We run our own warehouses, and our own workshop pays for every repair. We can't find enough night drivers, so I'd like you to design a driverless pallet stacker that finds its way by laser from the building itself, with no tape or reflectors. Plan on 400 a year. It must lift 1,400 kg to 3,000 mm, at a load centre of 600 mm. It picks standard 800 x 1,200 pallets from the short side. Each has two openings 227 mm wide and 100 mm high, either side of a 145 mm block, with no boards across the floor.

With forks down it has to pass a 2.5 m doorway and stay within 1.9 m long and 1.1 m wide. It must turn on the spot inside a 2.8 m circle. It rides our goods lifts, so truck and load together stay under 2.5 t. Floors are indoor concrete with a few short 5% ramps, taken laden. I want 1.5 m/s empty and 1.2 m/s laden, and a full load up to top height in 30 seconds. One charge should last 10 hours at about ten pallets an hour. Our chargers are 24 V.

People walk the same aisles, so it has to meet ISO 3691-4. Our mechanics work on the warehouse floor with hand tools and a jack. The small wheels wear out, so they must come off there without touching the mast.

## Design

**What the pallet and the goods lift leave me**

The load is 13.7 kN. The lift leaves 1.1 t for the truck. The pallet fixes the forks: 180 wide on 390 centres, they clear the middle block by 32 mm and the outer blocks by 15 mm. Lowered, their top is at 87 mm, 13 mm under the deck boards.

**Legs under the forks, no counterweight**

A counterbalanced truck would need no legs. At the 1.9 m limit its body is about 0.7 m long, with its centre of mass perhaps 350 mm behind the fork heel. Balancing 1,400 kg at 600 mm then takes 1,400 x 600 / 350 = 2,400 kg, or 3.8 t laden. It loses.

So two legs run under the forks, on tandem rollers at x 1,165. The load's centre is at x 1,088, 77 mm inside that line. The price is a narrow track of 390 mm. With the raised load's combined centre of mass about 2.7 m up, the truck tips sideways at 4° at most (195 / 2,700), so it may lift only on level floor. A 5% ramp alone is 2.9°, so a safety-rated tilt sensor sits on the bulkhead. If the truck leans with the fork top above about 287 mm, the safety relay cuts drive and pump, and the controller starts no lift on a slope at all. Below that height the centre of mass is about 0.9 m up, and the truck stands to 12° at most (195 / 900). Tilting tests have to set the sensor's angle. The tripped relay also keeps the lowering valve shut, so a load caught up on a slope has to be let down by hand, from under the hood. The valve must be bought with a hand release for that.

**One wheel drives and steers**

Two fixed driven wheels would put the turning centre on their own axle. The load rollers, 927 mm away, would then have to slide sideways, and swivelling ones don't fit the opening. One central wheel steering ±90° turns the truck about the middle of the tandems. The bumper's corner sweeps a radius of 1,223 mm.

- **Traction:** the laden truck weighs 2,190 kg. At 2% rolling resistance it needs 430 N, or 49 N m at the 230 mm wheel; 108 N m is rated. A 5% ramp adds 1,070 N and takes 173 N m, above rated but well below the 315 N m peak, so ramps are short-time duty.
- **Speed:** 3,000 rpm through 24:1 gives 1.5 m/s.
- **Steering:** turning on the spot with about 4 kN on the tyre takes roughly 0.8 x 4,000 x 0.0265 = 85 N m, the lever being the tyre's width over √8. The 60 N m reducer through 90:20 teeth is rated at 250 N m. A crossed-roller bearing carries the wheel.

Motor and brake stand on the chassis and only the gearbox turns below them, so the heavy motor leads never twist. The two castors are sprung with 900 N each. They steady the body without lifting the drive wheel at the foot of a ramp.

**Two mast stages, one cylinder**

A single mast for 3,000 mm would be taller than the doorway. Two stages close to 2,096 mm. The cylinder pushes the inner mast 1,477 mm and two leaf chains double that at the forks: 87 + 2 x 1,477 = 3,041 mm. With the full load, mast, forks and chains give perhaps 10 to 20 mm, so a stroke of 1,457 mm, which ends at 3,001 mm empty, would fall short by about as much.

Doubling the travel doubles the force: 27.5 kN for the load and about 31 kN with carriage and inner mast. A 55 mm bore gives 36 kN at 152 bar. Two side cylinders would leave the middle open, but at the same pressure their rods shrink from 40 to 28 mm, and the buckling margin over 1,520 mm of free rod halves from about 3.6 to 1.7. I keep one, in the middle. At 8.3 L/min the forks rise at 116 mm/s.

The load hangs 672 mm behind the chains. Carriage rollers 365 mm apart therefore carry 13.7 x 672 / 365 / 2 = 12.6 kN each from the payload, against 48 kN static. The S355 mast channels are 120 x 40 with 15 mm walls and see about 70 MPa in bending.

**Forks and legs in the same opening**

Each fork is a 6 mm channel over two 20 mm ribs, with the leg lying between them. At the root, half the load gives 6.87 kN x 570 mm = 3.9 kN m and about 90 MPa in the ribs' lower edge. A weld in the inside corner would sit at the worst place. A solid heel, milled from 80 mm plate with a 10 mm radius, moves the joint 30 mm out along the blade.

A leg carries about 7.6 kN at its tandem, which makes 5.2 kN m at its heel. Two 12 mm bars with an 80 mm core take that at 96 MPa, against a yield of 325 MPa; the fatigue life of the welds is still to be worked out.

**Seeing people and carrying power**

Three safety laser scanners cover both front corners and the view back between the legs. A rubber edge and two stop buttons back them up. A navigation lidar looks out above the closed mast; a raised one blocks part of its view to the rear. A safety switch senses a cam on the inner mast, and full speed is allowed only with the fork top below about 287 mm. Forks first, the truck creeps at 0.3 m/s, because the forks may block the rear scanner.

The 24 V, 210 Ah lithium iron phosphate battery holds 5 kWh, which allows a mean draw of about 430 W over 10 hours with some reserve. The cylinder's barrel stands still, so its hose does too. One 5 mm cable follows the carriage, over a 50 mm radius pulley beside a chain, and a spring keeps it taut.

**Plate work for 400 a year**

This volume doesn't repay stamping dies or castings. Frames are laser-cut S355, covers are bent S235 or DC01, and mast channels are sawn from rolled section. The front shell is vacuum-formed ABS. Welding warps the shelf over the drive wheel, so a separate 15 mm plate bolts onto it. Its seats for slewing bearing, motor and steering gear are milled in one set-up, so the gear centres hold. Motors, gearbox, brake, bearings, cylinder, power pack, chains, wheels, sensors and all electronics but one output board are bought.

**Assembly, and repair on the floor**

Chassis, legs and outer mast are one weldment. Wheels go in first, then the drive, the cylinder, and the inner mast with its carriage from above. Power pack, electrics and battery follow from the front, and the hood closes them in on four screws.

A tandem comes out after two short pins are drawn from outside the leg, with the forks raised. A castor hangs on four screws from below, under shims that are removed as the drive tyre wears.

Some jobs are worse. The gearbox's screws lie under the traction motor, so the motor comes off first. The service door has to be worked out round the cylinder with one chain held aside. Forks are welded to the carriage, so a bent fork is a workshop job. Unless you agree to that, they must be made to bolt on.

**Verdicts**

The scanner fields and the tilt sensor's angle are settings that only tests can give. No truck is released before both are set.

- 1,400 kg at 600 mm to 3,000 mm: met, at 3,041 mm empty and 3,041 - 20 = 3,021 mm with the full load, if mast, forks and chains give what I guess; twice that would still leave 3,001 mm. Stability with the load raised is to be tested.
- Pallet entry: met in size, with 13 mm above the forks and 15 mm at the tightest side; steering in that closely is to be tested.
- Size: met, 1,710 x 989 x 2,267 mm.
- Turning: met, a 2.45 m circle.
- Laser guidance without tape or reflectors: to be tested in your halls, with the mast raised too. Lidar and controller are in the model; the software has yet to be chosen.
- Truck and load under 2.5 t: met at 1,400 + 790 = 2,190 kg. The 790 kg are my sum of the truck's pieces, so it must be weighed; 310 kg are to spare.
- 1.5 and 1.2 m/s: met body first with forks low; missed forks first, at 0.3 m/s. Will you accept that for the last metres to a pallet? More would need scanners that see past forks and load; their places have to be worked out, and the model has none.
- 5% ramps laden: met for short runs on torque; clearance and tyre grip are to be tested. At a crest the lowest rib, 17 mm up, loses about 12 mm, and at a foot, forks first, the legs' ends come within about 4 mm of the floor. Roller wear takes from that, so its limit must be worked out, or the legs' ends cut higher.
- Full lift in 30 s: met, 25 s.
- 10 hours at ten pallets an hour: to be tested. Ten full lifts an hour draw 10 x 25 s x 130 A x 24 V = 220 Wh and the controls up to 110 Wh, which leaves about 100 Wh for driving and for the coils of brake, contactors and valve. I need your usual distances and lift heights to work out whether the battery must grow. Driving and lifting fully laden without a pause, I expect under 4 hours.
- 24 V charging: met in voltage, with a 24 V battery and socket. Do your chargers have a lithium iron phosphate setting? If not, they must be changed.
- ISO 3691-4: to be tested, stopping distances above all. The brake can pull 3.3 kN at a tyre loaded with about 4 kN, so grip may set the limit. I set scanner fields and top speed by the stops measured laden, down a 5% ramp.
- Load wheels and castors off with hand tools, mast untouched: met, with the forks raised and blocked for the load wheels.
- 400 a year: not shown. The processes suit it, but the hours of welding and assembly for eight trucks a week have to be worked out.

design.py (build123d, millimetres) builds the pieces and their assembly, and ends with product, the parts list, where each made piece names the folder of its shop programs. Its other words: bodies: what moves as one, the first standing still; joins: how the copies of a body hold; joints: a tree, each at 0 in the pose drawn; couples: gears, screws, belts and cables; rolls: how it runs on the floor; springs: their two ends; cables: drawn only; order: each copy with the way it comes from, and how far; show: about six seconds of the product at work; along: threaded on before the wire is fixed; carries: the load of its use; yearly: how many are made in a year; spec: the ratings, loads, sizes and flows of such a product; drives: what moves each axis; tools: tool points with their payload; unit: two parts of one bought reducer or screw. Part 1 of 5:

FILE: design.py
"""Driverless pallet stacker, 1,400 kg to 3,000 mm. X runs from the bumper to the fork tips, Z up from the floor."""

import functools
import math

from build123d import *


LENGTH, WIDTH, HEIGHT = 1710, 989, 2267

# Body
BODY_Y, WALL, BODY_TOP, BACK_X = 400, 5, 1322, 427
FRONT_X, ARCH_R, ARCH_ANGLE, CORNER_R, SEAM_X = 87, 4000, 4, 70, 177
BASE_Z, DECK, SKIRT_TOP, SKIRT_T = 35, 43, 253, 6
BAY_Z, BAY_TOP = 65, 150  # openings for the corner scanners
CHEEK_Y, PLATE = 156, 12
SHELF_UNDER, SHELF_TOP, SEAT_Z, PLATE_TOP = 301, 313, 316, 328  # the shelf; the milled seat and the top of the drive plate that lies on it
PLATE_X, PLATE_Y, PLATE_BOLTS, PLATE_PINS = 106, 166, ((118, 55), (262, 135), (342, 135)), ((118, -28), (400, 100))
BULK_X, BULK_T = 287, 6
WINDOW_Y, DRIVE_WINDOW, BATTERY_WINDOW = 140, 610, (730, 1080)  # in the bulkhead, behind the service door
DOOR_Y, DOOR_Z, DOOR_TOP, DOOR_T, DOOR_PANEL_W, DOOR_PANEL_TOP = 180, 332, 1110, 2, 105, 1085
DOOR_SCREWS = 168, (500, 1098)  # the lower ones stand above the lowered carriage and the inner mast's tie
HATCH_X, HATCH_Z, HATCH_W, HATCH_H, HATCH_R, HATCH_GAP, HATCH_T = 245, 969, 124, 106, 10, 2, 3
HATCH_AXIS, HATCH_SWING, FRAME_EDGE, SOCKET_V, MAGNET_V = (-34, -7), 129.8, -28, 2, 34  # up and outward from the middle of a hatch's face
SOCKET_FACE = -WALL - 6  # back of the frame behind a hatch
STOP_X, STOP_Z = 255, 1249
STRIP_Z, STRIP_END, STRIP_HOLE = 216, 334, 225
SCANNER_X, SCANNER_Y, ROOF_Z, ROOF_RIB_Y = 110, 398, 155, 350
BUMPER_Z, BUMPER_R, BUMPER_BEND, BUMPER_SIDE, EDGE_DEEP, RAIL, RAIL_WALL, RAIL_R = 54, 110, 98, 236, 26, 20, 2, 4
FAN_Y, FAN_Z, FAN, VENT_Y, VENT_Z = 140, 1215, 92, 252, 395

# Cover and console
WING_T, SHELL_T, SHELL_INSET, SHELL_TOP, SHELL_END = 4, 3, 4.1, 1206, 160
SMILE_Z, SMILE_ANGLE = 1082, 7
KNOB_Z, RING_Z, BAR_Z, BAR_L = 1148, 987, 712, 390
KNOB_HOLE, RING_HOLE, BAR_SLOT = 52, 40, (BAR_L - 8, 34)
SLOPE_X, SLOPE_RISE, RIDGE_X, CONSOLE_T = 108, 1100, 241, 2  # the console's underside is z = x + SLOPE_RISE
SWITCH_YS, SWITCH_ROWS, SWITCH_HOLE = (-138, -214, -289), (71, 135), 22.3  # IEC 60947-5-1 panel hole
DISPLAY_Y, DISPLAY_V, DISPLAY_W, DISPLAY_H = 222, 104, 204, 150
RIM_Y, RIM_V, RIM_TOP, COLLAR_Y, COLLAR_V = 372, 18, 180, 103, 92  # the raised border round display and switches
SOUNDER_Y, SOUNDER_WAY, LEDGE_X = 190, (251.5, 1333.5), 272

# Legs and wheels
LEG_Y, LEG_GAP, LEG_T, LEG_Z, LEG_TOP, LEG_END = 195, 80, 12, 22, 78, 1545
LEG_X, HAUNCH_Z, TAPER_X, TIE_AT, LEG_TIE_L = 315, 145, 760, 126, 60
PIVOT_HEAD, PIVOT_HEAD_T, PIVOT_PCD = 44, 3, 32
TANDEM_X, TANDEM, PIVOT_Z, ROLLER_D, ROLLER_W, ROCKER_T, AXLE_D, BUSH_D = 1165, 94, 50, 80, 54, 10, 20, 23
CASTOR_X, CASTOR_Y, CASTOR_TRAIL, CASTOR_D, CASTOR_W = 212, 269, 24, 115, 55
CASTOR_SHIMS, SHIM_T = 4, 2  # one comes out on each side for every 2 mm that the drive tyre wears
ARM_X, ARM_Z, ARM_STOP, ARM_SWING, SPRING_Z, SPRING_L = 46, 60, 24, 5, 102, 26  # the castors' sprung arms
DRIVE_X, WHEEL_D, WHEEL_W = 238, 230, 75

# Drive and steering
MODULE, RING_TEETH, PINION_TEETH, BACKLASH, PINION_ANGLE, GAUGE_ANGLE = 2.5, 90, 20, 0.15, 240, 120
PINION_Z, KEY_Z = 258, (260, 288)
GEAR_Z, GEAR_W, SLEW_Z, SLEW_D, SLEW_BORE, HUB_PCD, SLEW_PCD = 271, 18, 291, 210, 90, 112, 187
SLEW_HOLES, SLEW_HEAD, SLEW_SINK = 12, 14, 8.6  # in both rings of the crossed roller bearing RU148X, sunk from opposite sides
MOTOR_Z, MOTOR_TOP, MOTOR_D, FLANGE_D, MOTOR_PCD, MOTOR_SPIGOT = PLATE_TOP, 508, 108, 136, 124, 80
BRAKE_D, BRAKE_PCD, BRAKE_TOP, BRAKE_DISC_D, REDUCER_SPIGOT = 127, 112, 556, 95, 60
LAY_Y, SPUR_RATIO, BEVEL_RATIO, COUPLING_Z, GLAND_R, GLAND_Z, GLAND_PITCH = 56, 4, 6, (290, 320), 96, 415, 26

# Mast and carriage
MAST_X, MAST_Y, MAST_TOP, MAST_DEEP, MAST_WIDE, MAST_WALL = 365, 365, 2096, 120, 40, 15
INNER_X, INNER_Y, INNER_Z, STROKE = 369, 321, 85, 1477
TIE_X, TIE_Y, MID_TIE, ANCHOR_TIE = 293, 360, (1290, 1390), (1832, 1902)
BAND_X, BAND_Z, RAIL_AT, WASHER_T = 247, 2017, 344, 1.6
MAST_ROLLERS, CARRIAGE_ROLLERS, GUIDE_D, STUB_D, STUB_BEVEL, STUB_COLLAR = (135, 525), (135, 500), 89.4, 45, 8, 54
MAST_STOP, MAST_HOLES, HOME_Z, HOME_WAY = (390, 2056), ((406, 1935), (406, 1985)), 1970, (236, 2005)
HOME_Y, CAM_SWITCH_Y = -294, 268  # a plain switch sees the inner mast at home and zeroes the height encoder; a safety switch senses the cam
CAM_W, CAM_T, CAM_GAP, TRAVEL_LIFT = 20, 8, 2.5, 100  # the cam covers the safety switch for this much of the inner mast's stroke, twice as much at the forks
SWITCH_DROP = 55  # from the top of a bracket to its switch
CAM_Z = SHELF_UNDER - SWITCH_DROP  # the safety switch hangs under the shelf, between the inner mast's rollers, where the mast's lean under load leaves its gap alone
CROSSHEAD_Z, SHEAVE_Z, SHEAVE_R, CHAIN_Y, CHEEK_GAP, PIN_D = 2040, 1980, 47, 223, 44, 25
PULLEY_Y, PULLEY_R, FORK_CABLE_D = 162, 50, 5
GUARD_Y, GUARD_R, GUARD_SPACER, GUARD_HOLE = 358, 8, 10, 12
ANCHOR_Z, ANCHOR_Y, LUG_Z, CLAMP_Z, CLAMP_BACK, FORK_CABLE = 1872, 34, 290, 1870, 43, (60, 1868)
TAKE_UP, ANCHOR_TAIL, ANCHOR_PIN_Z = 55, -26, -20  # the take-up is 3% of a chain's length
BARREL_D, BORE_D, ROD_D, PISTON_Z, BARREL_TOP, PORT_Z = 65, 55, 40, 400, 1995, 376
CARRIAGE_X, HEEL_X, CARRIAGE_Y, CARRIAGE_Z, CARRIAGE_TOP, CARRIAGE_T, HEEL_T = 438, 488, 360, 45, 455, 12, 12
ROLLER_PLATE_Y = 277
FORK_W, FORK_DEEP, FORK_TOP, FORK_Z, FORK_T, FORK_BEND, TIP_X, TIP_TAPER = 180, 70, 87, 40, 6, 8, 1600, 15
RIB_T, RIB_BEVEL, RIB_STEP, RIB_END, RIB_HOLES = 20, FORK_BEND, 990, 1440, ((640, 56), (900, 56))
HEEL_Y, HEEL_TOP, HEEL_FOOT, HEEL_BEVEL, NOSE_X = 133, 190, 104, 9, 518  # the solid heel of each fork; the blade is welded to its nose
HEEL_R = 10  # the heel's inside corner is milled round, as a sharp one would crack
RAMP_Z, RAMP_ANGLE, RAMP_R = 108, 30, 12  # the heel's tunnel rises over the leg's haunch
HEEL_BORE_X, HEEL_BORE_Y, HEEL_BORE_D, SENSOR_THREAD = 454, 56, 10, 24  # for the sensors' leads
TUBE_D, TUBE_WALL, TUBE_Z, TUBE_END = 6, 1, 72, 1556  # round the lead of a tip sensor
SLEEVE_BORE, SLEEVE_Z, SLEEVE_L = 4, 96, 100  # the rubber sleeve that keeps this lead off the edges of the heel's bore
JUNCTION_Y, JUNCTION_Z, TENSION_Y, TENSION_EYES = 106, 410, 171, (340, 426)
FLAP_Y, FLAP_Z, FLAP_ANGLE, FLAP_SWING, FLAP_SENSOR_Z = 225, 216, 9, 7.5, 160

# Column and head
COLUMN_X, COLUMN_Y, COLUMN_Z, COLUMN_TOP = 187, 80, 1150, 1900
HEAD_X, HEAD_Y, HEAD_Z, HEAD_TOP, CHIN = 95, 87, 1903, 2104, ((95, 1988), (138, 1903))
HEAD_T, HEAD_R = 2, 18  # the shell's sheet, and the blend along its lower edges
LAMP_X, LAMP_Z = 206, 1960
PERCH_TOP, CAGE_TOP, LIDAR_X, LIDAR_Z, LIDAR_WAY = 2141, 2222, 158, 2174, 222
SPOT_X, SPOT_Z, DOME_X, DOME_Z, DOME_TILT, DOME_WAY = 139, 1882, 147, 1675, 12, 1792
AERIAL_X, AERIAL_Z = 246, 1392

# Battery, power pack and electrical panel
BATTERY_X, BATTERY_Y, BATTERY_Z, BATTERY_TOP, GUSSET_YS = 115, 180, 700, 1080, (-177, 145)
PUMP_X, PUMP_Y, PUMP_Z, PUMP_TOP, PUMP_BACK = 205, 285, 640, 710, 260
PUMP_FLANGE, PUMP_TIES, PUMP_BRACKET_T, PUMP_BOLTS = 12, (47, 52), 5, (82, (635, 675))
MOUNTS, MOUNT_D, MOUNT_H, MOUNT_PLATE, MOUNT_THREAD = (35, 80), 20, 20, 2, 6  # four rubber mounts carry the power pack level with its centre of mass: 19 Hz upright, under 10 sideways
PANEL_X, PANEL_T, STANDOFF = 269, 6, 12
BOARD_Y, BOARD_Z, BOARD_W, BOARD_H, BOARD_T, BOARD_HOLES = -290, 865, 110, 80, 1.6, (100, 70)
BOARD_PLUGS = {"supply": (34, 28), "stop loop": (-33, 28), "commands": (-4, 28), "brake": (-33, -28), "main contactor": (-11, -28), "pump": (11, -28), "valve": (33, -28)}
HOSE_WAY, RIGHT_WAY, LEFT_WAY, CHEEK_WAY = (240, 184), (190, -240), (150, 192), (395, 250)
BUMPER_WAY, SCANNER_WAYS, SCANNER_WAY_Z, GROMMET, SMALL_GROMMET = 130, (32, 14), 134, 12, 7
UNITS = {  # mounting face x, middle y and z, width, height, depth
    "Traction drive": (PANEL_X, -290, 455, 130, 170, 50),
    "Steering drive": (PANEL_X, -330, 645, 75, 120, 40),
    "Main contactor": (PANEL_X, -245, 645, 56, 70, 55),
    "Fuse block": (PANEL_X, -228, 760, 44, 80, 35),
    "Converter": (PANEL_X, -320, 765, 100, 56, 35),
    "Controller": (PANEL_X, -264, 1040, 128, 201, 72),
    "Safety relay": (BULK_X, 224, 1049, 68, 132, 70),
    "Network switch": (BULK_X, 290, 1060, 56, 110, 45),
    "Tilt sensor": (BULK_X, 212, 935, 48, 40, 28),
}

X, Y, Z = Vector(1, 0, 0), Vector(0, 1, 0), Vector(0, 0, 1)
SIDES = (-1, 1)
CUT, KEEP = Mode.SUBTRACT, Mode.INTERSECT
STANDING = (Align.CENTER, Align.CENTER, Align.MIN)
PITCH = {3: 0.5, 4: 0.7, 5: 0.8, 6: 1, 8: 1.25, 10: 1.5, 12: 1.75, 16: 2}
CLEARANCE = {3: 3.4, 4: 4.5, 5: 5.5, 6: 6.6, 8: 9, 10: 11, 12: 13.5}  # ISO 273, medium


def sin(degrees):
    return math.sin(math.radians(degrees))


def cos(degrees):
    return math.cos(math.radians(degrees))


def tan(degrees):
    return math.tan(math.radians(degrees))


def pose(at, way, across=None):
    """The place at a point whose own Z points along way."""
    return Location(Plane(at, x_dir=across, z_dir=way))


def circle_of(d, count, z, first=0):
    """Points evenly spaced round the steering axis."""
    return [(DRIVE_X + d / 2 * cos(first + k * 360 / count), d / 2 * sin(first + k * 360 / count), z) for k in range(count)]


# Sketches


def outline(*corners):
    """A face inside corners (u, v); a third number rounds that corner."""
    points, turns, edges = [Vector(*c[:2]) for c in corners], [], []
    for k, (corner, p) in enumerate(zip(corners, points)):
        if len(corner) > 2 and corner[2]:
            a, b = (points[k - 1] - p).normalized(), (points[(k + 1) % len(points)] - p).normalized()
            half = math.acos(a.dot(b)) / 2
            reach, bulge = corner[2] / math.tan(half), corner[2] * (1 / math.sin(half) - 1)
            turns.append((p + a * reach, p + (a + b).normalized() * bulge, p + b * reach))
        else:
            turns.append((p,))
    for turn, following in zip(turns, turns[1:] + turns[:1]):
        if len(turn) == 3:
            edges.append(Edge.make_three_point_arc(*turn))
        if (following[0] - turn[-1]).length > 1e-6:
            edges.append(Edge.make_line(turn[-1], following[0]))
    return Face(Wire(edges))


def oblong(u0, u1, v0, v1, r=0):
    return outline((u0, v0, r), (u1, v0, r), (u1, v1, r), (u0, v1, r))


def symmetric(*half):
    """The face whose half at +u has these corners."""
    return outline(*half, *[(-c[0], *c[1:]) for c in reversed(half)])


def strip(path, t, r=None):
    """Bent sheet seen edge on. It lies left of the path (right, if t is negative); r is the inside radius."""
    points = [Vector(*p[:2]) for p in path]
    ways = [(b - a).normalized() for a, b in zip(points, points[1:])]
    left = [Vector(-w.Y, w.X) for w in ways]
    near, far = [path[0]], [tuple(points[0] + left[0] * t)[:2]]
    for k in range(1, len(path) - 1):
        inside = path[k][2] if len(path[k]) > 2 else r or abs(t)
        radii = (inside + abs(t), inside) if ways[k - 1].cross(ways[k]).Z * t > 0 else (inside, inside + abs(t))
        mitre = points[k] + (left[k - 1] + left[k]) * (t / (1 + left[k - 1].dot(left[k])))
        near.append((*path[k][:2], radii[0]))
        far.append((mitre.X, mitre.Y, radii[1]))
    return outline(*near, path[-1], tuple(points[-1] + left[-1] * t)[:2], *reversed(far))


def arch(inset, end):
    """Corners of the body's front in plan, so far inside its skin, from x = end round to x = end."""
    nose = FRONT_X + inset - (ARCH_R - inset) * (1 / cos(ARCH_ANGLE) - 1)
    half = BODY_Y - inset
    corner = nose + half * tan(ARCH_ANGLE)
    return [(end, -half), (corner, -half, CORNER_R - inset), (nose, 0, ARCH_R - inset), (corner, half, CORNER_R - inset), (end, half)]


def arched(outer, inner, end):
    return outline(*arch(outer, end), *reversed(arch(inner, end)))


def flank(inset):
    """The flat between arch and corner on the +Y side; its normal points inward."""
    return Plane((arch(inset, 0)[2][0], 0, 0), x_dir=(sin(ARCH_ANGLE), cos(ARCH_ANGLE), 0), z_dir=(cos(ARCH_ANGLE), -sin(ARCH_ANGLE), 0))


def teeth(count):
    """What a 20 degree hob leaves of a gear blank, with a tooth on +X."""
    pitch, round_r = MODULE * count / 2, 0.38 * MODULE
    base, half = pitch * cos(20), (math.pi * MODULE / 2 - BACKLASH) / 2
    drop = 1.25 * MODULE - round_r
    aside = half + drop * tan(20) + round_r / cos(20)
    root = []
    for lean in (0, 25, 45, 60, 70):
        slid = drop * tan(lean)
        u, v = pitch - drop - round_r * cos(lean), -slid - round_r * sin(lean)
        root.append((math.hypot(u, v), math.atan2(v, u) + (aside + slid) / pitch))
    involute = lambda r: math.sqrt((r / base) ** 2 - 1) - math.acos(base / r)
    radii = [root[-1][0] + (pitch + 1.1 * MODULE - root[-1][0]) * k / 5 for k in range(1, 6)]
    flank_points = root + [(r, half / pitch + involute(pitch) - involute(r)) for r in radii]
    edges, step = [], 2 * math.pi / count
    for k in range(count):
        at = lambda r, a: Vector(r * math.cos(k * step + a), r * math.sin(k * step + a))
        rise, fall = [at(r, -a) for r, a in flank_points], [at(r, a) for r, a in reversed(flank_points)]
        edges += [Edge.make_spline(rise), Edge.make_line(rise[-1], fall[0]), Edge.make_spline(fall), Edge.make_line(fall[-1], at(root[0][0], step - root[0][1]))]
    return Face(Wire(edges))


# Features; each works on the part that is being built


def prism(plane, face, start, end, mode=Mode.ADD):
    return extrude(plane.offset(start) * face, amount=end - start, dir=plane.z_dir, mode=mode)


def plan(face, z0, z1, mode=Mode.ADD):
    """Extrudes a sketch in (x, y)."""
    return prism(Plane.XY, face, z0, z1, mode)


def front(face, x0, x1, mode=Mode.ADD):
    """Extrudes a sketch in (y, z)."""
    return prism(Plane.YZ, face, x0, x1, mode)


def side(face, y0, y1, mode=Mode.ADD):
    """Extrudes a sketch in (x, z)."""
    return prism(Plane.XZ, face, -y1, -y0, mode)


def block(x0, x1, y0, y1, z0, z1, mode=Mode.ADD):
    return plan(oblong(x0, x1, min(y0, y1), max(y0, y1)), z0, z1, mode)


def bosses(spots, way, d, length, mode=Mode.ADD):
    with Locations(*[pose(p, way) for p in spots]):
        Cylinder(d / 2, length, align=STANDING, mode=mode)


def holes(spots, way, d, depth):
    bosses(spots, way, d, depth, CUT)


def turned(*profile, at=Location(), mode=Mode.ADD):
    """Revolves corners (r, z) about the Z of a place."""
    revolve(at * (Plane.XZ * outline(*profile)), axis=Axis.Z.located(at), mode=mode)


def hexagon(across_flats, z0, z1, mode=Mode.ADD):
    r = across_flats / 2 / cos(30)
    plan(outline(*[(r * cos(a), r * sin(a)) for a in range(0, 360, 60)]), z0, z1, mode)


def both_sides(cutter):
    """Cuts with a body and with its mirror image."""
    add(cutter, mode=CUT)
    mirror(cutter, about=Plane.XZ, mode=CUT)


# Places that follow from the sizes

CORNER_X, CORNER_Y = arch(0, 0)[3][0] + CORNER_R * tan(45 - ARCH_ANGLE / 2), BODY_Y - CORNER_R
MAST_FRONT, MAST_BACK = MAST_X - MAST_DEEP / 2, MAST_X + MAST_DEEP / 2
CENTRES = MODULE * (RING_TEETH + PINION_TEETH) / 2
PINION_X, PINION_Y = DRIVE_X + CENTRES * cos(PINION_ANGLE), CENTRES * sin(PINION_ANGLE)
GAUGE_X, GAUGE_Y = DRIVE_X + CENTRES * cos(GAUGE_ANGLE), CENTRES * sin(GAUGE_ANGLE)  # the steering encoder
DEAD_X, LIVE_X = INNER_X - SHEAVE_R, INNER_X + SHEAVE_R
TENSION_X = INNER_X + PULLEY_R
CASTOR_SEAT = BAY_TOP + CASTOR_SHIMS * SHIM_T
PIVOT_FACE = ROCKER_T + 1 + LEG_T  # from a pivot pin's tip to its head
AXLE_Z, ROLLER_Z = WHEEL_D / 2, ROLLER_D / 2
FORK_UNDER, RIB_Z = FORK_TOP - FORK_T, FORK_TOP - FORK_DEEP
INNER_FRONT = INNER_X - MAST_DEEP / 2
ROCKER_Y = LEG_GAP / 2 - 1 - ROCKER_T / 2
BEAM_X = INNER_X - PLATE / 2
DRIVE = Pos(DRIVE_X, 0, 0)
SERVO = Pos(PINION_X, PINION_Y, 0)
PINION = SERVO * Rot(0, 0, PINION_ANGLE + 180 + 180 / PINION_TEETH)
GAUGE = Pos(GAUGE_X, GAUGE_Y, 0)
GAUGE_PINION = GAUGE * Rot(0, 0, GAUGE_ANGLE + 180 + 180 / PINION_TEETH)
CASTORS = [Pos(CASTOR_X, s * CASTOR_Y, 0) for s in SIDES]
LEGS = [Pos(0, s * LEG_Y, 0) for s in SIDES]
ROLLERS = [pose((TANDEM_X + e * TANDEM / 2, s * LEG_Y, ROLLER_Z), Y, X) for s in SIDES for e in SIDES]
ROLLER_BEARINGS = [r * Rot(a, 0, 0) * Pos(0, 0, ROLLER_W / 2 - 14) for r in ROLLERS for a in (0, 180)]
PIVOTS = [pose((TANDEM_X, s * LEG_Y + e * (LEG_GAP / 2 - 1 - ROCKER_T), PIVOT_Z), Y * e, X) for s in SIDES for e in SIDES]
MAST_STUBS = [pose((MAST_X, s * INNER_Y, z), Y * s, X) for s in SIDES for z in MAST_ROLLERS]
CARRIAGE_STUBS = [pose((INNER_X, s * ROLLER_PLATE_Y, z), Y * s, X) for s in SIDES for z in CARRIAGE_ROLLERS]
STUBS = MAST_STUBS + CARRIAGE_STUBS
SHEAVES = [pose((INNER_X, s * CHAIN_Y, SHEAVE_Z), Y * s, X) for s in SIDES]
SHEAVE_BEARINGS = [p * Rot(a, 0, 0) * Pos(0, 0, 2) for p in SHEAVES for a in (0, 180)]
ANCHORS = [Pos(x, s * CHAIN_Y, z) for x, z in ((DEAD_X, ANCHOR_Z), (LIVE_X, LUG_Z)) for s in SIDES]
SCANNERS = [*[Pos(SCANNER_X, s * SCANNER_Y, ROOF_Z) * Rot(0, 0, -45 * s) for s in SIDES], Pos(404, 0, ROOF_Z)]
SCANNER_POSTS = [(-14, 0), (0, -18), (0, 18)]
HATCHES = [pose((HATCH_X, s * BODY_Y, HATCH_Z), Y * s, X * -s) for s in SIDES]
STOPS = [pose((STOP_X, s * BODY_Y, STOP_Z), Y * s, X * -s) for s in SIDES]
LAMPS = [pose((LAMP_X, s * HEAD_Y, LAMP_Z), Y * s) for s in SIDES]
AERIALS = [pose((AERIAL_X, s * COLUMN_Y, AERIAL_Z), Y * s, X * -s) for s in SIDES]
FANS = [pose((BULK_X, s * FAN_Y, FAN_Z), -X, Y) for s in SIDES]
SLOPE = Plane((SLOPE_X, 0, SLOPE_X + SLOPE_RISE), x_dir=-Y, z_dir=Z - X).offset(CONSOLE_T)  # the console's face
SWITCHES = [SLOPE.location * Pos(-y, v) for v in SWITCH_ROWS for y in SWITCH_YS]
DISPLAY = SLOPE.location * Pos(-DISPLAY_Y, DISPLAY_V)
SOUNDERS = [Pos(LEDGE_X, s * SOUNDER_Y, BODY_TOP + CONSOLE_T) for s in SIDES]
CRESCENT = Plane((FRONT_X + SHELL_INSET, 0, SMILE_Z), x_dir=-Y, z_dir=(-cos(SMILE_ANGLE), 0, sin(SMILE_ANGLE)))
KNOB = CRESCENT.location * Pos(0, KNOB_Z - SMILE_Z)
DOME = pose((DOME_X, 0, DOME_Z), (-cos(DOME_TILT), 0, sin(DOME_TILT)), -Y)
HINGES = [Pos(HEEL_X + 3.5, s * FLAP_Y, FLAP_Z) for s in SIDES]
LEAVES = [h * Rot(0, -FLAP_ANGLE, 0) for h in HINGES]
BOARD = pose((PANEL_X - 10, BOARD_Y, BOARD_Z), -X, -Y)
BOARD_POSTS = [(e * BOARD_HOLES[0] / 2, f * BOARD_HOLES[1] / 2) for e in SIDES for f in SIDES]
PANEL_POSTS = [(y, z) for y in (-375, -208) for z in (355, 700, 1175)]
LIDAR_POSTS = [(LIDAR_X + e * 40, s * 40) for e in SIDES for s in SIDES]
HEIGHT_ENCODER = Pos(385, -100, PLATE_TOP)
PUMP = Pos(PUMP_X, PUMP_Y)
EAR_Z = PUMP_TOP + PUMP_FLANGE
MOUNT_Z = EAR_Z - MOUNT_H
CLIP_SIZES = {5: (11.5, 3.62, 272), 10: (13, 5.34, 285)}  # P-clips by cable: reach to the screw, straight run and arc of the liner
CLIP_T, CLIP_LINER, CLIP_LEGS = 0.8, 1.5, 1.8
CLIP_POST = 10
CLIPS = {5: pose((MAST_FRONT + CLIP_POST, PULLEY_Y, 1895), X, -Y), 10: pose((BEAM_X + PLATE, 55, 215), X, Y)}  # fork, rear scanner
CLIP_SEATS = {d: place * Pos(CLIP_SIZES[d][0], 0) for d, place in CLIPS.items()}
RAIL_X = EDGE_DEEP + RAIL / 2
RAIL_Y = WIDTH / 2 - RAIL_X - BUMPER_R  # where the bumper's corners begin
RAIL_ENDS = [Pos(RAIL_X + BUMPER_R, s * RAIL_Y) * Rot(0, 0, -s * BUMPER_BEND) for s in SIDES]
LUGS = [*[Pos(RAIL_X + RAIL / 2, y) for y in (-300, -100, 100, 300)], *[p * Pos(RAIL / 2 - BUMPER_R, s * 60) for p, s in zip(RAIL_ENDS, SIDES)]]


def facing(way, spots):
    return [pose(p, way) for p in spots]


def on(places, spots, z, flip=False):
    """Screws at spots (u, v) of each place, their heads toward its +Z, or its -Z if flipped."""
    return [p * Pos(u, v, z) * Rot(180 * flip, 0, 0) for p in places for u, v in spots]


def corners_of(du, dv):
    return [(e * du, f * dv) for e in SIDES for f in SIDES]


def ears(name):
    """Where an electrical unit is screwed down."""
    x, y, z, w, h, _ = UNITS[name]
    return [(x - 3, y + u, z + e * (h / 2 + 6)) for u in ((-w / 2 + 8, w / 2 - 8) if w > 110 else (0,)) for e in SIDES]


CAP, BUTTON, FLAT = "ISO4762", "ISO7380", "ISO10642"
SCREWS = {  # standard, size, length, places
    "Castor screw": (CAP, 8, 25, on(CASTORS, corners_of(40, 52), BAY_TOP - 6, True)),
    "Pivot screw": (FLAT, 4, 12, on(PIVOTS, [(-PIVOT_PCD / 2, 0), (PIVOT_PCD / 2, 0)], PIVOT_FACE + PIVOT_HEAD_T)),
    "Slewing screw": (CAP, 8, 25, facing(-Z, circle_of(SLEW_PCD, SLEW_HOLES, SLEW_Z + SLEW_SINK))),
    "Hub screw": (CAP, 8, 50, facing(Z, circle_of(HUB_PCD, 6, SEAT_Z - SLEW_SINK))),
    "Drive plate screw": (CAP, 10, 25, facing(Z, [(x, s * y, PLATE_TOP) for x, y in PLATE_BOLTS for s in SIDES])),
    "Motor screw": (CAP, 6, 20, facing(Z, circle_of(MOTOR_PCD, 4, MOTOR_Z + 12, 45))),
    "Brake screw": (CAP, 6, 60, facing(Z, circle_of(BRAKE_PCD, 3, BRAKE_TOP, 60))),
    "Encoder screw": (CAP, 4, 10, facing(Z, circle_of(72, 2, BRAKE_TOP + 3, 90))),
    "Wheel screw": (CAP, 10, 25, facing(-Y, [(DRIVE_X + 35 * cos(a), 10, AXLE_Z + 35 * sin(a)) for a in range(90, 450, 72)])),
    "Servo screw": (CAP, 6, 20, on([SERVO, GAUGE], corners_of(34, 34), PLATE_TOP + 10)),
    "Pinion screw": (CAP, 6, 16, on([SERVO], [(0, 0)], PINION_Z - 1.5, True)),
    "Rod screw": (FLAT, 12, 80, facing(Z, [(INNER_X, 0, CROSSHEAD_Z + 55)])),
    "Mast stop": (BUTTON, 16, 35, [pose((MAST_STOP[0], s * MAST_Y, MAST_STOP[1]), Y * s) for s in SIDES]),
    "Anchor screw": (CAP, 10, 45, facing(X, [(MAST_FRONT + 35, s * CHAIN_Y + e * (ANCHOR_Y - 10), ANCHOR_Z + 15) for s in SIDES for e in SIDES])),
    "Clamp screw": (CAP, 8, 120, facing(X, [(INNER_X + CLAMP_BACK + WASHER_T, s * 43, CLAMP_Z + 10) for s in SIDES])),
    "Wire encoder screw": (CAP, 5, 12, on([HEIGHT_ENCODER], [(0, -38), (0, 38)], 4)),
    "Guard screw": (BUTTON, 6, 16, facing(-X, [(BULK_X - WASHER_T, s * RAIL_AT, 1372 + k * 160) for s in SIDES for k in range(4)])),
    "Door screw": (BUTTON, 5, 8, facing(X, [(TIE_X + DOOR_T, s * DOOR_SCREWS[0], z) for s in SIDES for z in DOOR_SCREWS[1]])),
    "Column screw": (CAP, 6, 10, facing(-X, [(BULK_X - 3, s * 55, z) for s in SIDES for z in (1175, 1265)])),
    "Column top screw": (CAP, 6, 16, facing(-X, [(BULK_X - 3, s * 60, 1846) for s in SIDES])),
    "Column cover screw": (BUTTON, 4, 8, [pose((214, s * COLUMN_Y, 1337 + k * 255), Y * s) for s in SIDES for k in range(3)]),
    "Aerial screw": (CAP, 4, 12, on(AERIALS, [(-12, 0), (12, 0)], 4)),
    "Head screw": (CAP, 6, 10, facing(-X, [(BAND_X - 3, s * 102, z) for s in SIDES for z in (2032, 2082)])),
    "Head front screw": (BUTTON, 4, 8, [pose((x, s * HEAD_Y, z), Y * s) for s in SIDES for x, z in ((105, 2030), (123, 1955))]),
    "Perch screw": (BUTTON, 4, 8, facing(-Z, [(71, y, HEAD_TOP - 3) for y in (-60, 0, 60)])),
    "Stay screw": (CAP, 4, 45, facing(Z, [(215, s * 58, PERCH_TOP) for s in SIDES])),
    "Cage screw": (BUTTON, 4, 8, facing(Z, [(x, s * 90, PERCH_TOP + 2) for x in (86, 216) for s in SIDES])),
    "Lidar plate screw": (CAP, 4, 8, on([Location()], LIDAR_POSTS, LIDAR_Z)),
    "Lidar screw": (CAP, 4, 10, on([Pos(LIDAR_X, 0)], [(-20, -20), (20, 20)], LIDAR_Z - 3, True)),
    "Spot bracket screw": (BUTTON, 4, 8, facing(-Z, [(x, 0, HEAD_Z - 3) for x in (153, 175)])),
    "Spot screw": (BUTTON, 5, 10, [pose((SPOT_X, s * 23, SPOT_Z), Y * s) for s in SIDES]),
    "Dome fork screw": (BUTTON, 4, 8, facing(-X, [(COLUMN_X - 3, s * 18, z) for s in SIDES for z in (1638, 1708)])),
    "Dome tilt screw": (BUTTON, 4, 8, [pose((x, s * 39, z), Y * s) for s in SIDES for x, z in ((167, 1692), (163, 1664))]),
    "Dome screw": (CAP, 3, 8, on([DOME], corners_of(18, 24), -3, True)),
    "Scanner screw": (BUTTON, 4, 10, on(SCANNERS, SCANNER_POSTS, 3)),
    "Scanner bracket screw": (CAP, 6, 12, facing(X, [(BEAM_X + PLATE + 3, s * 22, 225) for s in SIDES])),
    "Socket screw": (CAP, 4, 8, on(HATCHES, [(-32, SOCKET_V), (32, SOCKET_V)], SOCKET_FACE - 3, True)),
    "Console screw": (BUTTON, 5, 8, facing(Z, [(LEDGE_X, s * y, BODY_TOP + CONSOLE_T) for s in SIDES for y in (122, 340)])),
    "Cover screw": (BUTTON, 4, 8, on([SLOPE.location], [(90, 24), (-90, 24)], 0)),
    "Sounder screw": (CAP, 4, 10, on(SOUNDERS, [(0, -47), (0, 47)], 3)),
    "Fan screw": (CAP, 4, 30, on(FANS, corners_of(41.25, 41.25), 25)),
    "Pump mount screw": (CAP, 6, 10, on([PUMP], corners_of(*MOUNTS), MOUNT_Z - PUMP_BRACKET_T, True) + on([PUMP], corners_of(*MOUNTS), EAR_Z + PUMP_BRACKET_T)),
    "Pump tie screw": (CAP, 6, 100, on([PUMP], corners_of(*PUMP_TIES), EAR_Z + PUMP_BRACKET_T)),
    "Tray screw": (CAP, 6, 10, facing(-X, [(BULK_X - 4, y + 22, z) for y in GUSSET_YS for z in (604, 676)])),
    "Pump bracket screw": (CAP, 6, 12, facing(-X, [(BULK_X - PUMP_BRACKET_T, PUMP_Y + s * PUMP_BOLTS[0], z) for s in SIDES for z in PUMP_BOLTS[1]])),
    "Battery clamp screw": (CAP, 6, 10, facing(-X, [(BULK_X - 4, s * 72, BATTERY_TOP + 44) for s in SIDES])),
    "Disconnect screw": (BUTTON, 5, 10, on([KNOB], [(-22, 0), (22, 0)], -22)),
    "Panel screw": (CAP, 6, 12, facing(-X, [(PANEL_X, y, z) for y, z in PANEL_POSTS])),
    "Unit screw": (CAP, 4, 8, facing(-X, [p for name in UNITS for p in ears(name)])),
    "Board screw": (CAP, 3, 6, on([BOARD], BOARD_POSTS, BOARD_T)),
    "Clip screw": (CAP, 5, 8, on(CLIP_SEATS.values(), [(0, 0)], CLIP_LEGS)),
    "Hinge screw": (BUTTON, 4, 8, facing(X, [(HEEL_X + 2, s * FLAP_Y + e * 18, FLAP_Z + 16) for s in SIDES for e in SIDES])),
    "Camera screw": (FLAT, 5, 12, facing(Z, [(465, s * 60, CARRIAGE_TOP) for s in SIDES])),
    "Junction screw": (CAP, 4, 10, facing(-X, [(CARRIAGE_X - 4, JUNCTION_Y + s * 42, JUNCTION_Z) for s in SIDES])),
    "Tip screw": (FLAT, 4, 16, facing(Z, [(x, s * LEG_Y, FORK_TOP) for s in SIDES for x in (1646, 1666)])),
}


CLINCHED = {  # screws that end in self-clinching nuts: the piece that holds the nuts, and how far under the heads they sit
    "Column cover screw": ("Column", 5), "Aerial screw": ("Column", 9), "Dome fork screw": ("Column cover", 5), "Dome tilt screw": ("Dome cradle", 6),
    "Head front screw": ("Head front", 4), "Spot bracket screw": ("Head shell", 3 + HEAD_T), "Stay screw": ("Head frame", PERCH_TOP - HEAD_TOP + 3), "Perch screw": ("Perch", 5),
    "Cage screw": ("Perch", 4), "Lidar plate screw": ("Perch", LIDAR_Z - PERCH_TOP + 2), "Cover screw": ("Cover bracket", 5),  # the lidar plate's posts end in theirs
    "Sounder screw": ("Console", 5),
}
CLINCH_NUTS = [(host, p * Pos(0, 0, -depth) * Rot(180, 0, 0)) for name, (host, depth) in CLINCHED.items() for p in SCREWS[name][3]]
CLINCH_HOLE = 5.4  # for an M4 nut


def nut_seats(piece, place=Location()):
    with Locations(*[place.inverse() * p for host, p in CLINCH_NUTS if host == piece]):
        Cylinder(CLINCH_HOLE / 2, 3, rotation=(180, 0, 0), align=STANDING, mode=CUT)


def clear(name, place=Location()):
    """Clearance holes for these screws, in a piece that stands at place."""
    kind, d, length, places = SCREWS[name]
    with Locations(*[place.inverse() * p for p in places]):
        Cylinder(CLEARANCE[d] / 2, length, rotation=(180, 0, 0), align=STANDING, mode=CUT)
        if kind == FLAT:
            Cone(1.12 * d, d / 2, 0.62 * d, rotation=(180, 0, 0), align=STANDING, mode=CUT)  # ISO 10642 head


def tap(name, place=Location(), past=6):
    """Tapped holes for these screws, which run on past their tips."""
    _, d, length, places = SCREWS[name]
    with Locations(*[place.inverse() * p for p in places]):
        Cylinder(d / 2, length + past, rotation=(180, 0, 0), align=STANDING, mode=CUT)


# Chassis

LEG_HALF = LEG_GAP / 2 + LEG_T
LEG_HEEL = [(BACK_X + 49, LEG_TOP, 30), (BACK_X + 5, 106, 10), (BACK_X - 8, HAUNCH_Z, 8), (LEG_X, HAUNCH_Z), (LEG_X, BASE_Z), (BACK_X + 8, BASE_Z, 20), (BACK_X + 28, LEG_Z, 10)]


def make_base_plate():
    with BuildPart() as plate:
        with BuildSketch(Plane.XY.offset(BASE_Z)):
            add(outline((65, -420, 60), (392, -420, 10), (BACK_X, -372), (BACK_X, 372), (392, 420, 10), (65, 420, 60)))
            with Locations((DRIVE_X, 0)):
                Circle(135, mode=CUT)
            with Locations(*CASTORS):
                Circle(90, mode=CUT)
            for s in SIDES:
                add(oblong(LEG_X, BACK_X, s * LEG_Y - LEG_HALF, s * LEG_Y + LEG_HALF), mode=CUT)  # the legs are let in flush
        extrude(amount=DECK - BASE_Z)
    return plate.part


def make_leg_bar():
    with BuildPart() as bar:
        side(outline((LEG_END, LEG_Z), (LEG_END, LEG_TOP), *LEG_HEEL), -LEG_T / 2, LEG_T / 2)
        holes([(TANDEM_X, -LEG_T / 2, PIVOT_Z)], Y, AXLE_D, LEG_T)
        holes([(TANDEM_X + e * PIVOT_PCD / 2, -LEG_T / 2, PIVOT_Z) for e in SIDES], Y, SCREWS["Pivot screw"][1], LEG_T)
    return bar.part


def make_leg_tie():
    with BuildPart() as tie:
        Box(LEG_TIE_L, LEG_GAP, 10, align=STANDING)
    return tie.part


def make_leg_spacer():
    """Fills a leg between its bars from the heel to the tandem: 5.2 kN m at the heel are 96 MPa"""
    end = TANDEM_X - TIE_AT - LEG_TIE_L / 2
    with BuildPart() as core:
        side(outline((TAPER_X, LEG_Z), (end, LEG_TOP - 20), (end, LEG_TOP), *LEG_HEEL), -LEG_GAP / 2, LEG_GAP / 2)
    return core.part


FOOT_Y = LEG_Y + LEG_HALF


def make_mast_foot():
    with BuildPart() as foot:
        Box(MAST_DEEP, MAST_Y - FOOT_Y, LEG_TOP - DECK, align=STANDING)
    return foot.part


def make_cheek():
    with BuildPart() as cheek:
        with BuildSketch(Plane.XZ):
            add(outline((108, DECK), (LEG_X, DECK), (LEG_X, HAUNCH_Z), (MAST_BACK - 12, HAUNCH_Z), (MAST_BACK, HAUNCH_Z + 12), (MAST_BACK, SHELF_UNDER), (108, SHELF_UNDER)))
            add(oblong(150, 290, 195, 280, 25), mode=CUT)
            with Locations(CHEEK_WAY):
                Circle(14, mode=CUT)
        extrude(amount=PLATE / 2, both=True)
    return cheek.part


def make_beam():  # under the cylinder
    with BuildPart() as beam:
        front(oblong(-CHEEK_Y, CHEEK_Y, 195, SHELF_UNDER), BEAM_X, BEAM_X + PLATE)
        tap("Scanner bracket screw")
        tap("Clip screw")
    return beam.part


def make_castor_plate():
    half, x0, x1 = (BODY_Y - WALL - CHEEK_Y - PLATE) / 2, CASTOR_X - 54, CASTOR_X + 74
    with BuildPart() as plate:
        plan(outline((x0, -half), (x1, -half), (x1, half), (SEAM_X + 3, half), (x0, half - 22)), CASTOR_SEAT, CASTOR_SEAT + 10)
        tap("Castor screw", CASTOR_PLATES[1])
    return plate.part


CASTOR_PLATE_Y = (BODY_Y - WALL + CHEEK_Y + PLATE) / 2
CASTOR_PLATES = [Pos(0, -CASTOR_PLATE_Y, 2 * CASTOR_SEAT + 10) * Rot(180, 0, 0), Pos(0, CASTOR_PLATE_Y)]


BEARING_SEAT, REDUCER_SEAT, MOTOR_SEAT = SLEW_D + 0.16, REDUCER_SPIGOT + 0.03, MOTOR_SPIGOT + 0.03  # milled E8 and bored H7: the gears' centres hold within 0.15
RELIEF_D, RELIEF, LEAD_IN, KEY_HOLE, SPIGOT_HOLE, PLATE_PIN_D = 154, 1, 0.5, 15, 25, 12


def make_shelf():
    """Welded in, with no fitting face: the drive plate that lies on it has them all"""
    inner, tongue = BODY_Y - WALL, CHEEK_Y + PLATE + 6
    with BuildPart() as shelf:
        with BuildSketch(Plane.XY.offset(SHELF_UNDER)):
            add(outline((104, -150), (114, -335, 40), (SEAM_X + 3, -inner), (TIE_X, -inner), (TIE_X, -tongue, 12), (MAST_BACK, -tongue),
                        (MAST_BACK, tongue), (TIE_X, tongue, 12), (TIE_X, inner), (SEAM_X + 3, inner), (114, 335, 40), (104, 150)))
            for spot, d in (((DRIVE_X, 0), SLEW_D + 10), ((PINION_X, PINION_Y), 62), ((GAUGE_X, GAUGE_Y), 62), (HOSE_WAY, 26), (RIGHT_WAY, 50), (LEFT_WAY, 30)):
                with Locations(spot):
                    Circle(d / 2, mode=CUT)
            with Locations(*PLATE_PINS):
                Circle(PLATE_PIN_D / 2, mode=CUT)
        extrude(amount=SHELF_TOP - SHELF_UNDER)
        tap("Drive plate screw")
    return shelf.part


def make_drive_plate():
    """Bolted on the shelf, so no weld warps it. The seats of slewing bearing, motor, steering reducer and steering encoder are cut in one set-up"""
    r = BEARING_SEAT / 2
    with BuildPart() as plate:
        with BuildSketch(Plane.XY.offset(SHELF_TOP)):
            add(oblong(PLATE_X, MAST_BACK, -PLATE_Y, PLATE_Y, 20))
            for spot, d in (((DRIVE_X, 0), MOTOR_SEAT), ((PINION_X, PINION_Y), REDUCER_SEAT), ((GAUGE_X, GAUGE_Y), REDUCER_SEAT), ((INNER_X, 0), SPIGOT_HOLE)):
                with Locations(spot):
                    Circle(d / 2, mode=CUT)
            with Locations(*PLATE_PINS):
                Circle(PLATE_PIN_D / 2, mode=CUT)
        extrude(amount=PLATE_TOP - SHELF_TOP)
        turned((0, SHELF_TOP), (r + LEAD_IN, SHELF_TOP), (r, SHELF_TOP + LEAD_IN), (r, SEAT_Z), (RELIEF_D / 2, SEAT_Z), (RELIEF_D / 2, SEAT_Z + RELIEF), (0, SEAT_Z + RELIEF),
               at=DRIVE, mode=CUT)  # only the bearing's outer ring touches
        holes([p.position for p in SCREWS["Hub screw"][3]], Z, KEY_HOLE, 30)  # the hub screws go in through these
        clear("Drive plate screw")
        for screws in ("Slewing screw", "Servo screw", "Motor screw", "Wire encoder screw"):
            tap(screws, past=9)
    return plate.part


def make_skirt():
    with BuildPart() as skirt:
        plan(arched(0, SKIRT_T, SEAM_X), DECK, SKIRT_TOP)
        both_sides(prism(flank(0), oblong(308, 440, BAY_Z, BAY_TOP), -5, 120, Mode.PRIVATE))
        front(oblong(BUMPER_WAY - 5, BUMPER_WAY + 5, 0, BUMPER_Z + 6, 4), 0, SEAM_X, CUT)  # for the bumper's lead
    return skirt.part


def make_side_wall_left():
    knee, run = 394, BODY_Y - MAST_Y - WALL * cos(45)
    with BuildPart() as wall:
        plan(strip([(SEAM_X, BODY_Y), (knee, BODY_Y), (knee + run, BODY_Y - run)], -WALL), DECK, BODY_TOP)
        side(outline((SEAM_X, 1264), (235, BODY_TOP), (SEAM_X, BODY_TOP)), 0, BODY_Y, CUT)
        side(outline((SEAM_X, BAY_Z), (378, BAY_Z), (378, 110), (197, 122), (SEAM_X, 142)), 0, BODY_Y, CUT)  # the scanner looks back through here
        plan(outline((370, 390), (399, 380), (413, 394), (400, 410), (370, 410)), 80, 98, CUT)
        side(oblong(HATCH_X - HATCH_W / 2, HATCH_X + HATCH_W / 2, HATCH_Z - HATCH_H / 2, HATCH_Z + HATCH_H / 2, 10), 0, BODY_Y, CUT)
        holes([(STOP_X, BODY_Y, STOP_Z)], -Y, SWITCH_HOLE, WALL)
        holes([(STRIP_HOLE, BODY_Y, STRIP_Z)], -Y, 8, WALL)
    return wall.part


def mirrored(part):
    with BuildPart() as image:
        mirror(part, about=Plane.XZ)
    return image.part


def make_side_wall_right():
    return mirrored(make_side_wall_left())


RECESS = Plane((107, 298, 0), x_dir=(1, 1, 0), z_dir=(1, -1, 0))  # the slanted wall behind a scanner
RECESS_HOLES = [RECESS.from_local_coords((u, SCANNER_WAY_Z)) for u in SCANNER_WAYS]


def make_recess_plate_left():
    with BuildPart() as plate:
        plan(strip([(107, 298), (182, 373), (404, 373)], -3), DECK, BAY_TOP)
        holes(RECESS_HOLES, RECESS.z_dir, GROMMET, 3)
        holes([(225, 373, 105)], -Y, 5, 3)
    return plate.part


def make_recess_plate_right():
    return mirrored(make_recess_plate_left())


def make_scanner_roof_left():
    top = ROOF_Z + 3
    with BuildPart() as roof:
        side(strip([(45, top), (169, top), (199, 128), (380, 118), (390, 100)], -3), 125, 440)
        plan(outline((82, 125), (52, 350, 40), (52, 405, 20), (88, 440, 20), (135, 440, 10), (158, 414), (400, 414), (400, 380), (120, 125)), 90, top, KEEP)
        plan(outline(*arch(0, BACK_X)), 90, top, CUT)
        clear("Scanner screw")
    return roof.part


def make_scanner_roof_right():
    return mirrored(make_scanner_roof_left())


def make_roof_rib():
    with BuildPart() as rib:
        side(outline((54, ROOF_Z), (62, ROOF_Z - 12, 3), (102, ROOF_Z - 12), (102, ROOF_Z)), -1.5, 1.5)
    return rib.part


def make_bulkhead():
    inner = BODY_Y - WALL
    with BuildPart() as wall:
        side(strip([(TIE_X, SHELF_TOP), (TIE_X, BODY_TOP), (256, BODY_TOP)], BULK_T, 8), -inner, inner)
        for y, half in ((-SOUNDER_Y, 56), (0, COLUMN_Y + 4), (SOUNDER_Y, 56)):  # the ledge clears the column and the sounders' nuts
            block(250, TIE_X, y - half, y + half, BODY_TOP - 22, BODY_TOP, CUT)
        with BuildSketch(Plane.YZ.offset(BULK_X)):
            add(symmetric((WINDOW_Y, SHELF_TOP), (WINDOW_Y, DRIVE_WINDOW, 20)))  # to the motors, the brake and the oil filler
            add(oblong(-PLATE_Y - 2, PLATE_Y + 2, SHELF_TOP, PLATE_TOP + 2))  # the drive plate slides in here
            add(oblong(-44, 44, SHELF_TOP, BRAKE_TOP + 76, 10))  # the brake lifts off its shaft here
            add(oblong(-WINDOW_Y, WINDOW_Y, *BATTERY_WINDOW, 20))  # to the battery's service cover
            with Locations((-inner, HATCH_Z), (inner, HATCH_Z)):
                Rectangle(14, HATCH_H + 40)
                with Locations((0, HATCH_AXIS[0])):
                    Rectangle(48, 44)  # a hatch's heel swings in here
            with Locations((-FAN_Y, FAN_Z), (FAN_Y, FAN_Z)):
                for k in range(-3, 4):
                    with Locations((0, 12 * k)):
                        SlotOverall(84 - 8 * abs(k), 8)
            with Locations(*[(s * VENT_Y, VENT_Z) for s in SIDES]), GridLocations(0, 14, 1, 7):
                SlotOverall(60, 8)  # the fans' air comes in here, past drives and pump
        extrude(amount=BULK_T, mode=CUT)
        for screws in ("Door screw", "Column screw", "Console screw", "Fan screw", "Pump bracket screw", "Tray screw", "Battery clamp screw"):
            tap(screws)
        holes([(BULK_X, y, z) for y, z in PANEL_POSTS + LATCHES], X, 6, BULK_T)
        holes([p for name in UNITS if UNITS[name][0] == BULK_X for p in ears(name)], X, 4, 3 + BULK_T)
    return wall.part


LATCHES = [(s * 105, 630) for s in SIDES]

def make_service_door():
    """With the mast down it is lifted 150, drawn clear of the brake, slid to one side and swung out round the cylinder, with that side's chain held 25 aside."""
    with BuildPart() as door:
        front(oblong(-DOOR_Y, DOOR_Y, DOOR_Z, DOOR_TOP, 5), TIE_X, TIE_X + DOOR_T)
        front(oblong(-45, 45, 0, DRIVE_WINDOW, 40), TIE_X, TIE_X + DOOR_T, CUT)  # gives the traction motor and its brake room
        clear("Door screw")
        holes([(TIE_X, y, z) for y, z in LATCHES], X, CLEARANCE[6], DOOR_T)
        holes([p.position for p in SCREWS["Tray screw"][3]], X, 7, 16)  # these clear the tips of screws
    return door.part


def make_door_panel():
    """A shallow channel over the brake, which stands out no further than the mast's ties."""
    half, flat, shoulder = DOOR_PANEL_W / 2, DOOR_PANEL_W / 2 - 2 * DOOR_T, DOOR_PANEL_TOP - 45
    with BuildPart() as panel:
        plan(strip([(TIE_X + DOOR_T, -half), (MAST_FRONT, -half), (MAST_FRONT, half), (TIE_X + DOOR_T, half)], DOOR_T), MOTOR_Z + 24, shoulder)
        front(symmetric((flat, shoulder), (flat, DOOR_PANEL_TOP, 40)), MAST_FRONT - DOOR_T, MAST_FRONT)
    return panel.part


def make_battery_tray():
    y, floor = BATTERY_Y + 5, BATTERY_Z - 4
    with BuildPart() as tray:
        front(strip([(-y, floor + 34), (-y, floor), (y, floor), (y, floor + 34)], 4), BATTERY_X + 10, BULK_X)
        side(strip([(BATTERY_X - 5, floor + 24), (BATTERY_X - 5, floor), (BATTERY_X + 20, floor)], 4), -150, 150)
    return tray.part


def make_tray_gusset():
    floor, low = BATTERY_Z - 4, 590
    with BuildPart() as gusset:
        plan(strip([(140, 0), (BULK_X, 0), (BULK_X, 36)], 4), low, floor)
        side(outline((140, low), (BULK_X - 24, low), (140, floor - 12)), 0, 4, CUT)
        clear("Tray screw", Pos(0, GUSSET_YS[0]))
    return gusset.part


def make_hatch_frame():
    with BuildPart() as frame:
        with BuildSketch(Plane.XY.offset(SOCKET_FACE)):
            add(oblong(-66, 66, FRAME_EDGE, HATCH_H / 2 + 12, 4))
            add(oblong(-23, 23, SOCKET_V - 18, SOCKET_V + 18, 3), mode=CUT)
            add(oblong(-12, 12, HATCH_H / 2 - 9, HATCH_H / 2 + 4, 4), mode=CUT)  # room for a fingertip
            with Locations((0, MAGNET_V)):
                Circle(5.1, mode=CUT)
        extrude(amount=-WALL - SOCKET_FACE)
        tap("Socket screw", HATCHES[0])
    return frame.part


def make_hatch():
    """Pulled at its notch, it swings out and down until it lies on the wall's edge."""
    u, v = HATCH_W / 2 - HATCH_GAP, HATCH_H / 2 - HATCH_GAP
    with BuildPart() as hatch:
        plan(oblong(-u, u, -v, v, HATCH_R - HATCH_GAP), -HATCH_T, 0)
        holes([(0, v, 0)], -Z, 14, HATCH_T)
    return hatch.part


def make_hatch_hinge_fixed():
    v, w = HATCH_AXIS
    with BuildPart() as hinge:
        for s in SIDES:
            bosses([(s * 15.1, v, w)], X * s, 6, 14.9)
            block(*sorted((s * 15.1, s * 30)), v, FRAME_EDGE, w - 2, w + 2)
        bosses([(-30, v, w)], X, 3, 60)
    return hinge.part


def make_hatch_hinge_moving():
    v, w = HATCH_AXIS
    with BuildPart() as hinge:
        bosses([(-15, v, w)], X, 6, 30)
        block(-15, 15, v - 3, v + 3, w, -HATCH_T)
        holes([(-15, v, w)], X, 3.05, 30)
    return hinge.part


def make_hatch_magnet():
    with BuildPart() as magnet:
        bosses([(0, MAGNET_V, SOCKET_FACE)], Z, 10, -HATCH_T - SOCKET_FACE)
    return magnet.part


def bumper_sweep(section, hollow):
    """Sweeps a hollow section (outward, up) along the middle of the bumper's rail."""
    ends = [(p * Pos(-BUMPER_R, s * BUMPER_SIDE)).position for p, s in zip(RAIL_ENDS, SIDES)]
    reach = RAIL_Y + BUMPER_R * tan(BUMPER_BEND / 2)
    outward = Vector(-cos(BUMPER_BEND), -sin(BUMPER_BEND))
    start = Plane(ends[0] + Z * BUMPER_Z, x_dir=outward, z_dir=outward.cross(Z))
    with BuildPart() as swept:
        with BuildLine(Plane.XY.offset(BUMPER_Z)) as middle:
            FilletPolyline(tuple(ends[0])[:2], (RAIL_X, -reach), (RAIL_X, reach), tuple(ends[1])[:2], radius=BUMPER_R)
        sweep(start * section, middle.wire())
        sweep(start * hollow, middle.wire(), mode=CUT)
    return swept.part


def make_bumper_rail():
    out, inside = RAIL / 2, RAIL / 2 - RAIL_WALL
    with BuildPart() as rail:
        add(bumper_sweep(oblong(-out, out, -out, out, RAIL_R), oblong(-inside, inside, -inside, inside, RAIL_R - RAIL_WALL)))
        holes([(EDGE_DEEP, BUMPER_WAY, BUMPER_Z)], X, SMALL_GROMMET, RAIL)
    return rail.part


def make_bumper_edge():
    return bumper_sweep(outline((RAIL / 2, -11), (RAIL_X, -11, 9), (RAIL_X, 11, 9), (RAIL / 2, 11)), oblong(RAIL / 2 + 5, RAIL_X - 4, -7, 7, 5))


def make_bumper_lug():
    with BuildPart() as lug:
        block(0, 32, -20, 20, DECK, DECK + 6)
    return lug.part


def make_scanner_bracket():
    x = BEAM_X + PLATE
    with BuildPart() as bracket:
        side(strip([(x, 240), (x, ROOF_Z), (MAST_BACK, ROOF_Z)], 3), -34, 34)
        clear("Scanner bracket screw")
        clear("Scanner screw")
    return bracket.part


# Tandems and castors


def make_rocker_plate():
    with BuildPart() as plate:
        with BuildSketch(Plane.XZ):
            add(symmetric((TANDEM / 2 + 18, 21, 12), (108, 46, 4), (108, ROCKER_HORN, 4), (30, ROCKER_HORN), (20, 70, 6)))
            with Locations((-TANDEM / 2, ROLLER_Z), (TANDEM / 2, ROLLER_Z)):
                Circle(AXLE_D / 2, mode=CUT)
            with Locations((0, PIVOT_Z)):
                Circle(BUSH_D / 2, mode=CUT)  # seat of a wrapped bush
        extrude(amount=ROCKER_T / 2, both=True)
        holes([(e * TANDEM / 2, 0, 0) for e in SIDES], Z, 4, 70)
    return plate.part


ROCKER_HORN, ROCK = 61, 3.8  # the horns meet the leg's ties after so many degrees


def rod(d, z0, z1):
    """Profile of a plain pin with chamfered ends."""
    r = d / 2
    return (0, z0), (r - 0.8, z0), (r, z0 + 0.8), (r, z1 - 0.8), (r - 0.8, z1), (0, z1)


ROLLER_AXLE = rod(AXLE_D - 0.02, 1 - LEG_GAP / 2, LEG_GAP / 2 - 1)
PIVOT_PIN = (*rod(AXLE_D - 0.04, 0, PIVOT_FACE)[:3], (AXLE_D / 2 - 0.02, PIVOT_FACE), (PIVOT_HEAD / 2, PIVOT_FACE), (PIVOT_HEAD / 2, PIVOT_FACE + PIVOT_HEAD_T - 0.5),
             (PIVOT_HEAD / 2 - 0.5, PIVOT_FACE + PIVOT_HEAD_T), (0, PIVOT_FACE + PIVOT_HEAD_T))


def make_roller_axle():
    with BuildPart() as axle:
        turned(*ROLLER_AXLE)
        holes([(0, -AXLE_D / 2, e * ROCKER_Y) for e in SIDES], Y, 4, AXLE_D)
    return axle.part


def make_pivot_pin():
    """To change the rollers, two M5 screws in the spare holes of the head jack it out"""
    with BuildPart() as pin:
        turned(*PIVOT_PIN)
        clear("Pivot screw", PIVOTS[0])
        holes([(0, e * PIVOT_PCD / 2, PIVOT_FACE) for e in SIDES], Z, 5, PIVOT_HEAD_T)
    return pin.part


def make_load_roller():
    r, half, seat = ROLLER_D / 2, ROLLER_W / 2, 46.985 / 2  # M7 seats of two 6204 bearings
    with BuildPart() as roller:
        turned((seat, -half), (r, -half, 4), (r, half, 4), (seat, half), (seat, half - 14), (20.5, half - 14), (20.5, 14 - half), (seat, 14 - half))
    return roller.part


@functools.cache
def ring(bore, outside, width):
    """A plain ring on z = 0: a bush, shim, washer or bearing ring."""
    with BuildPart() as part:
        turned((bore / 2, 0), (outside / 2, 0), (outside / 2, width), (bore / 2, width))
    return part.part
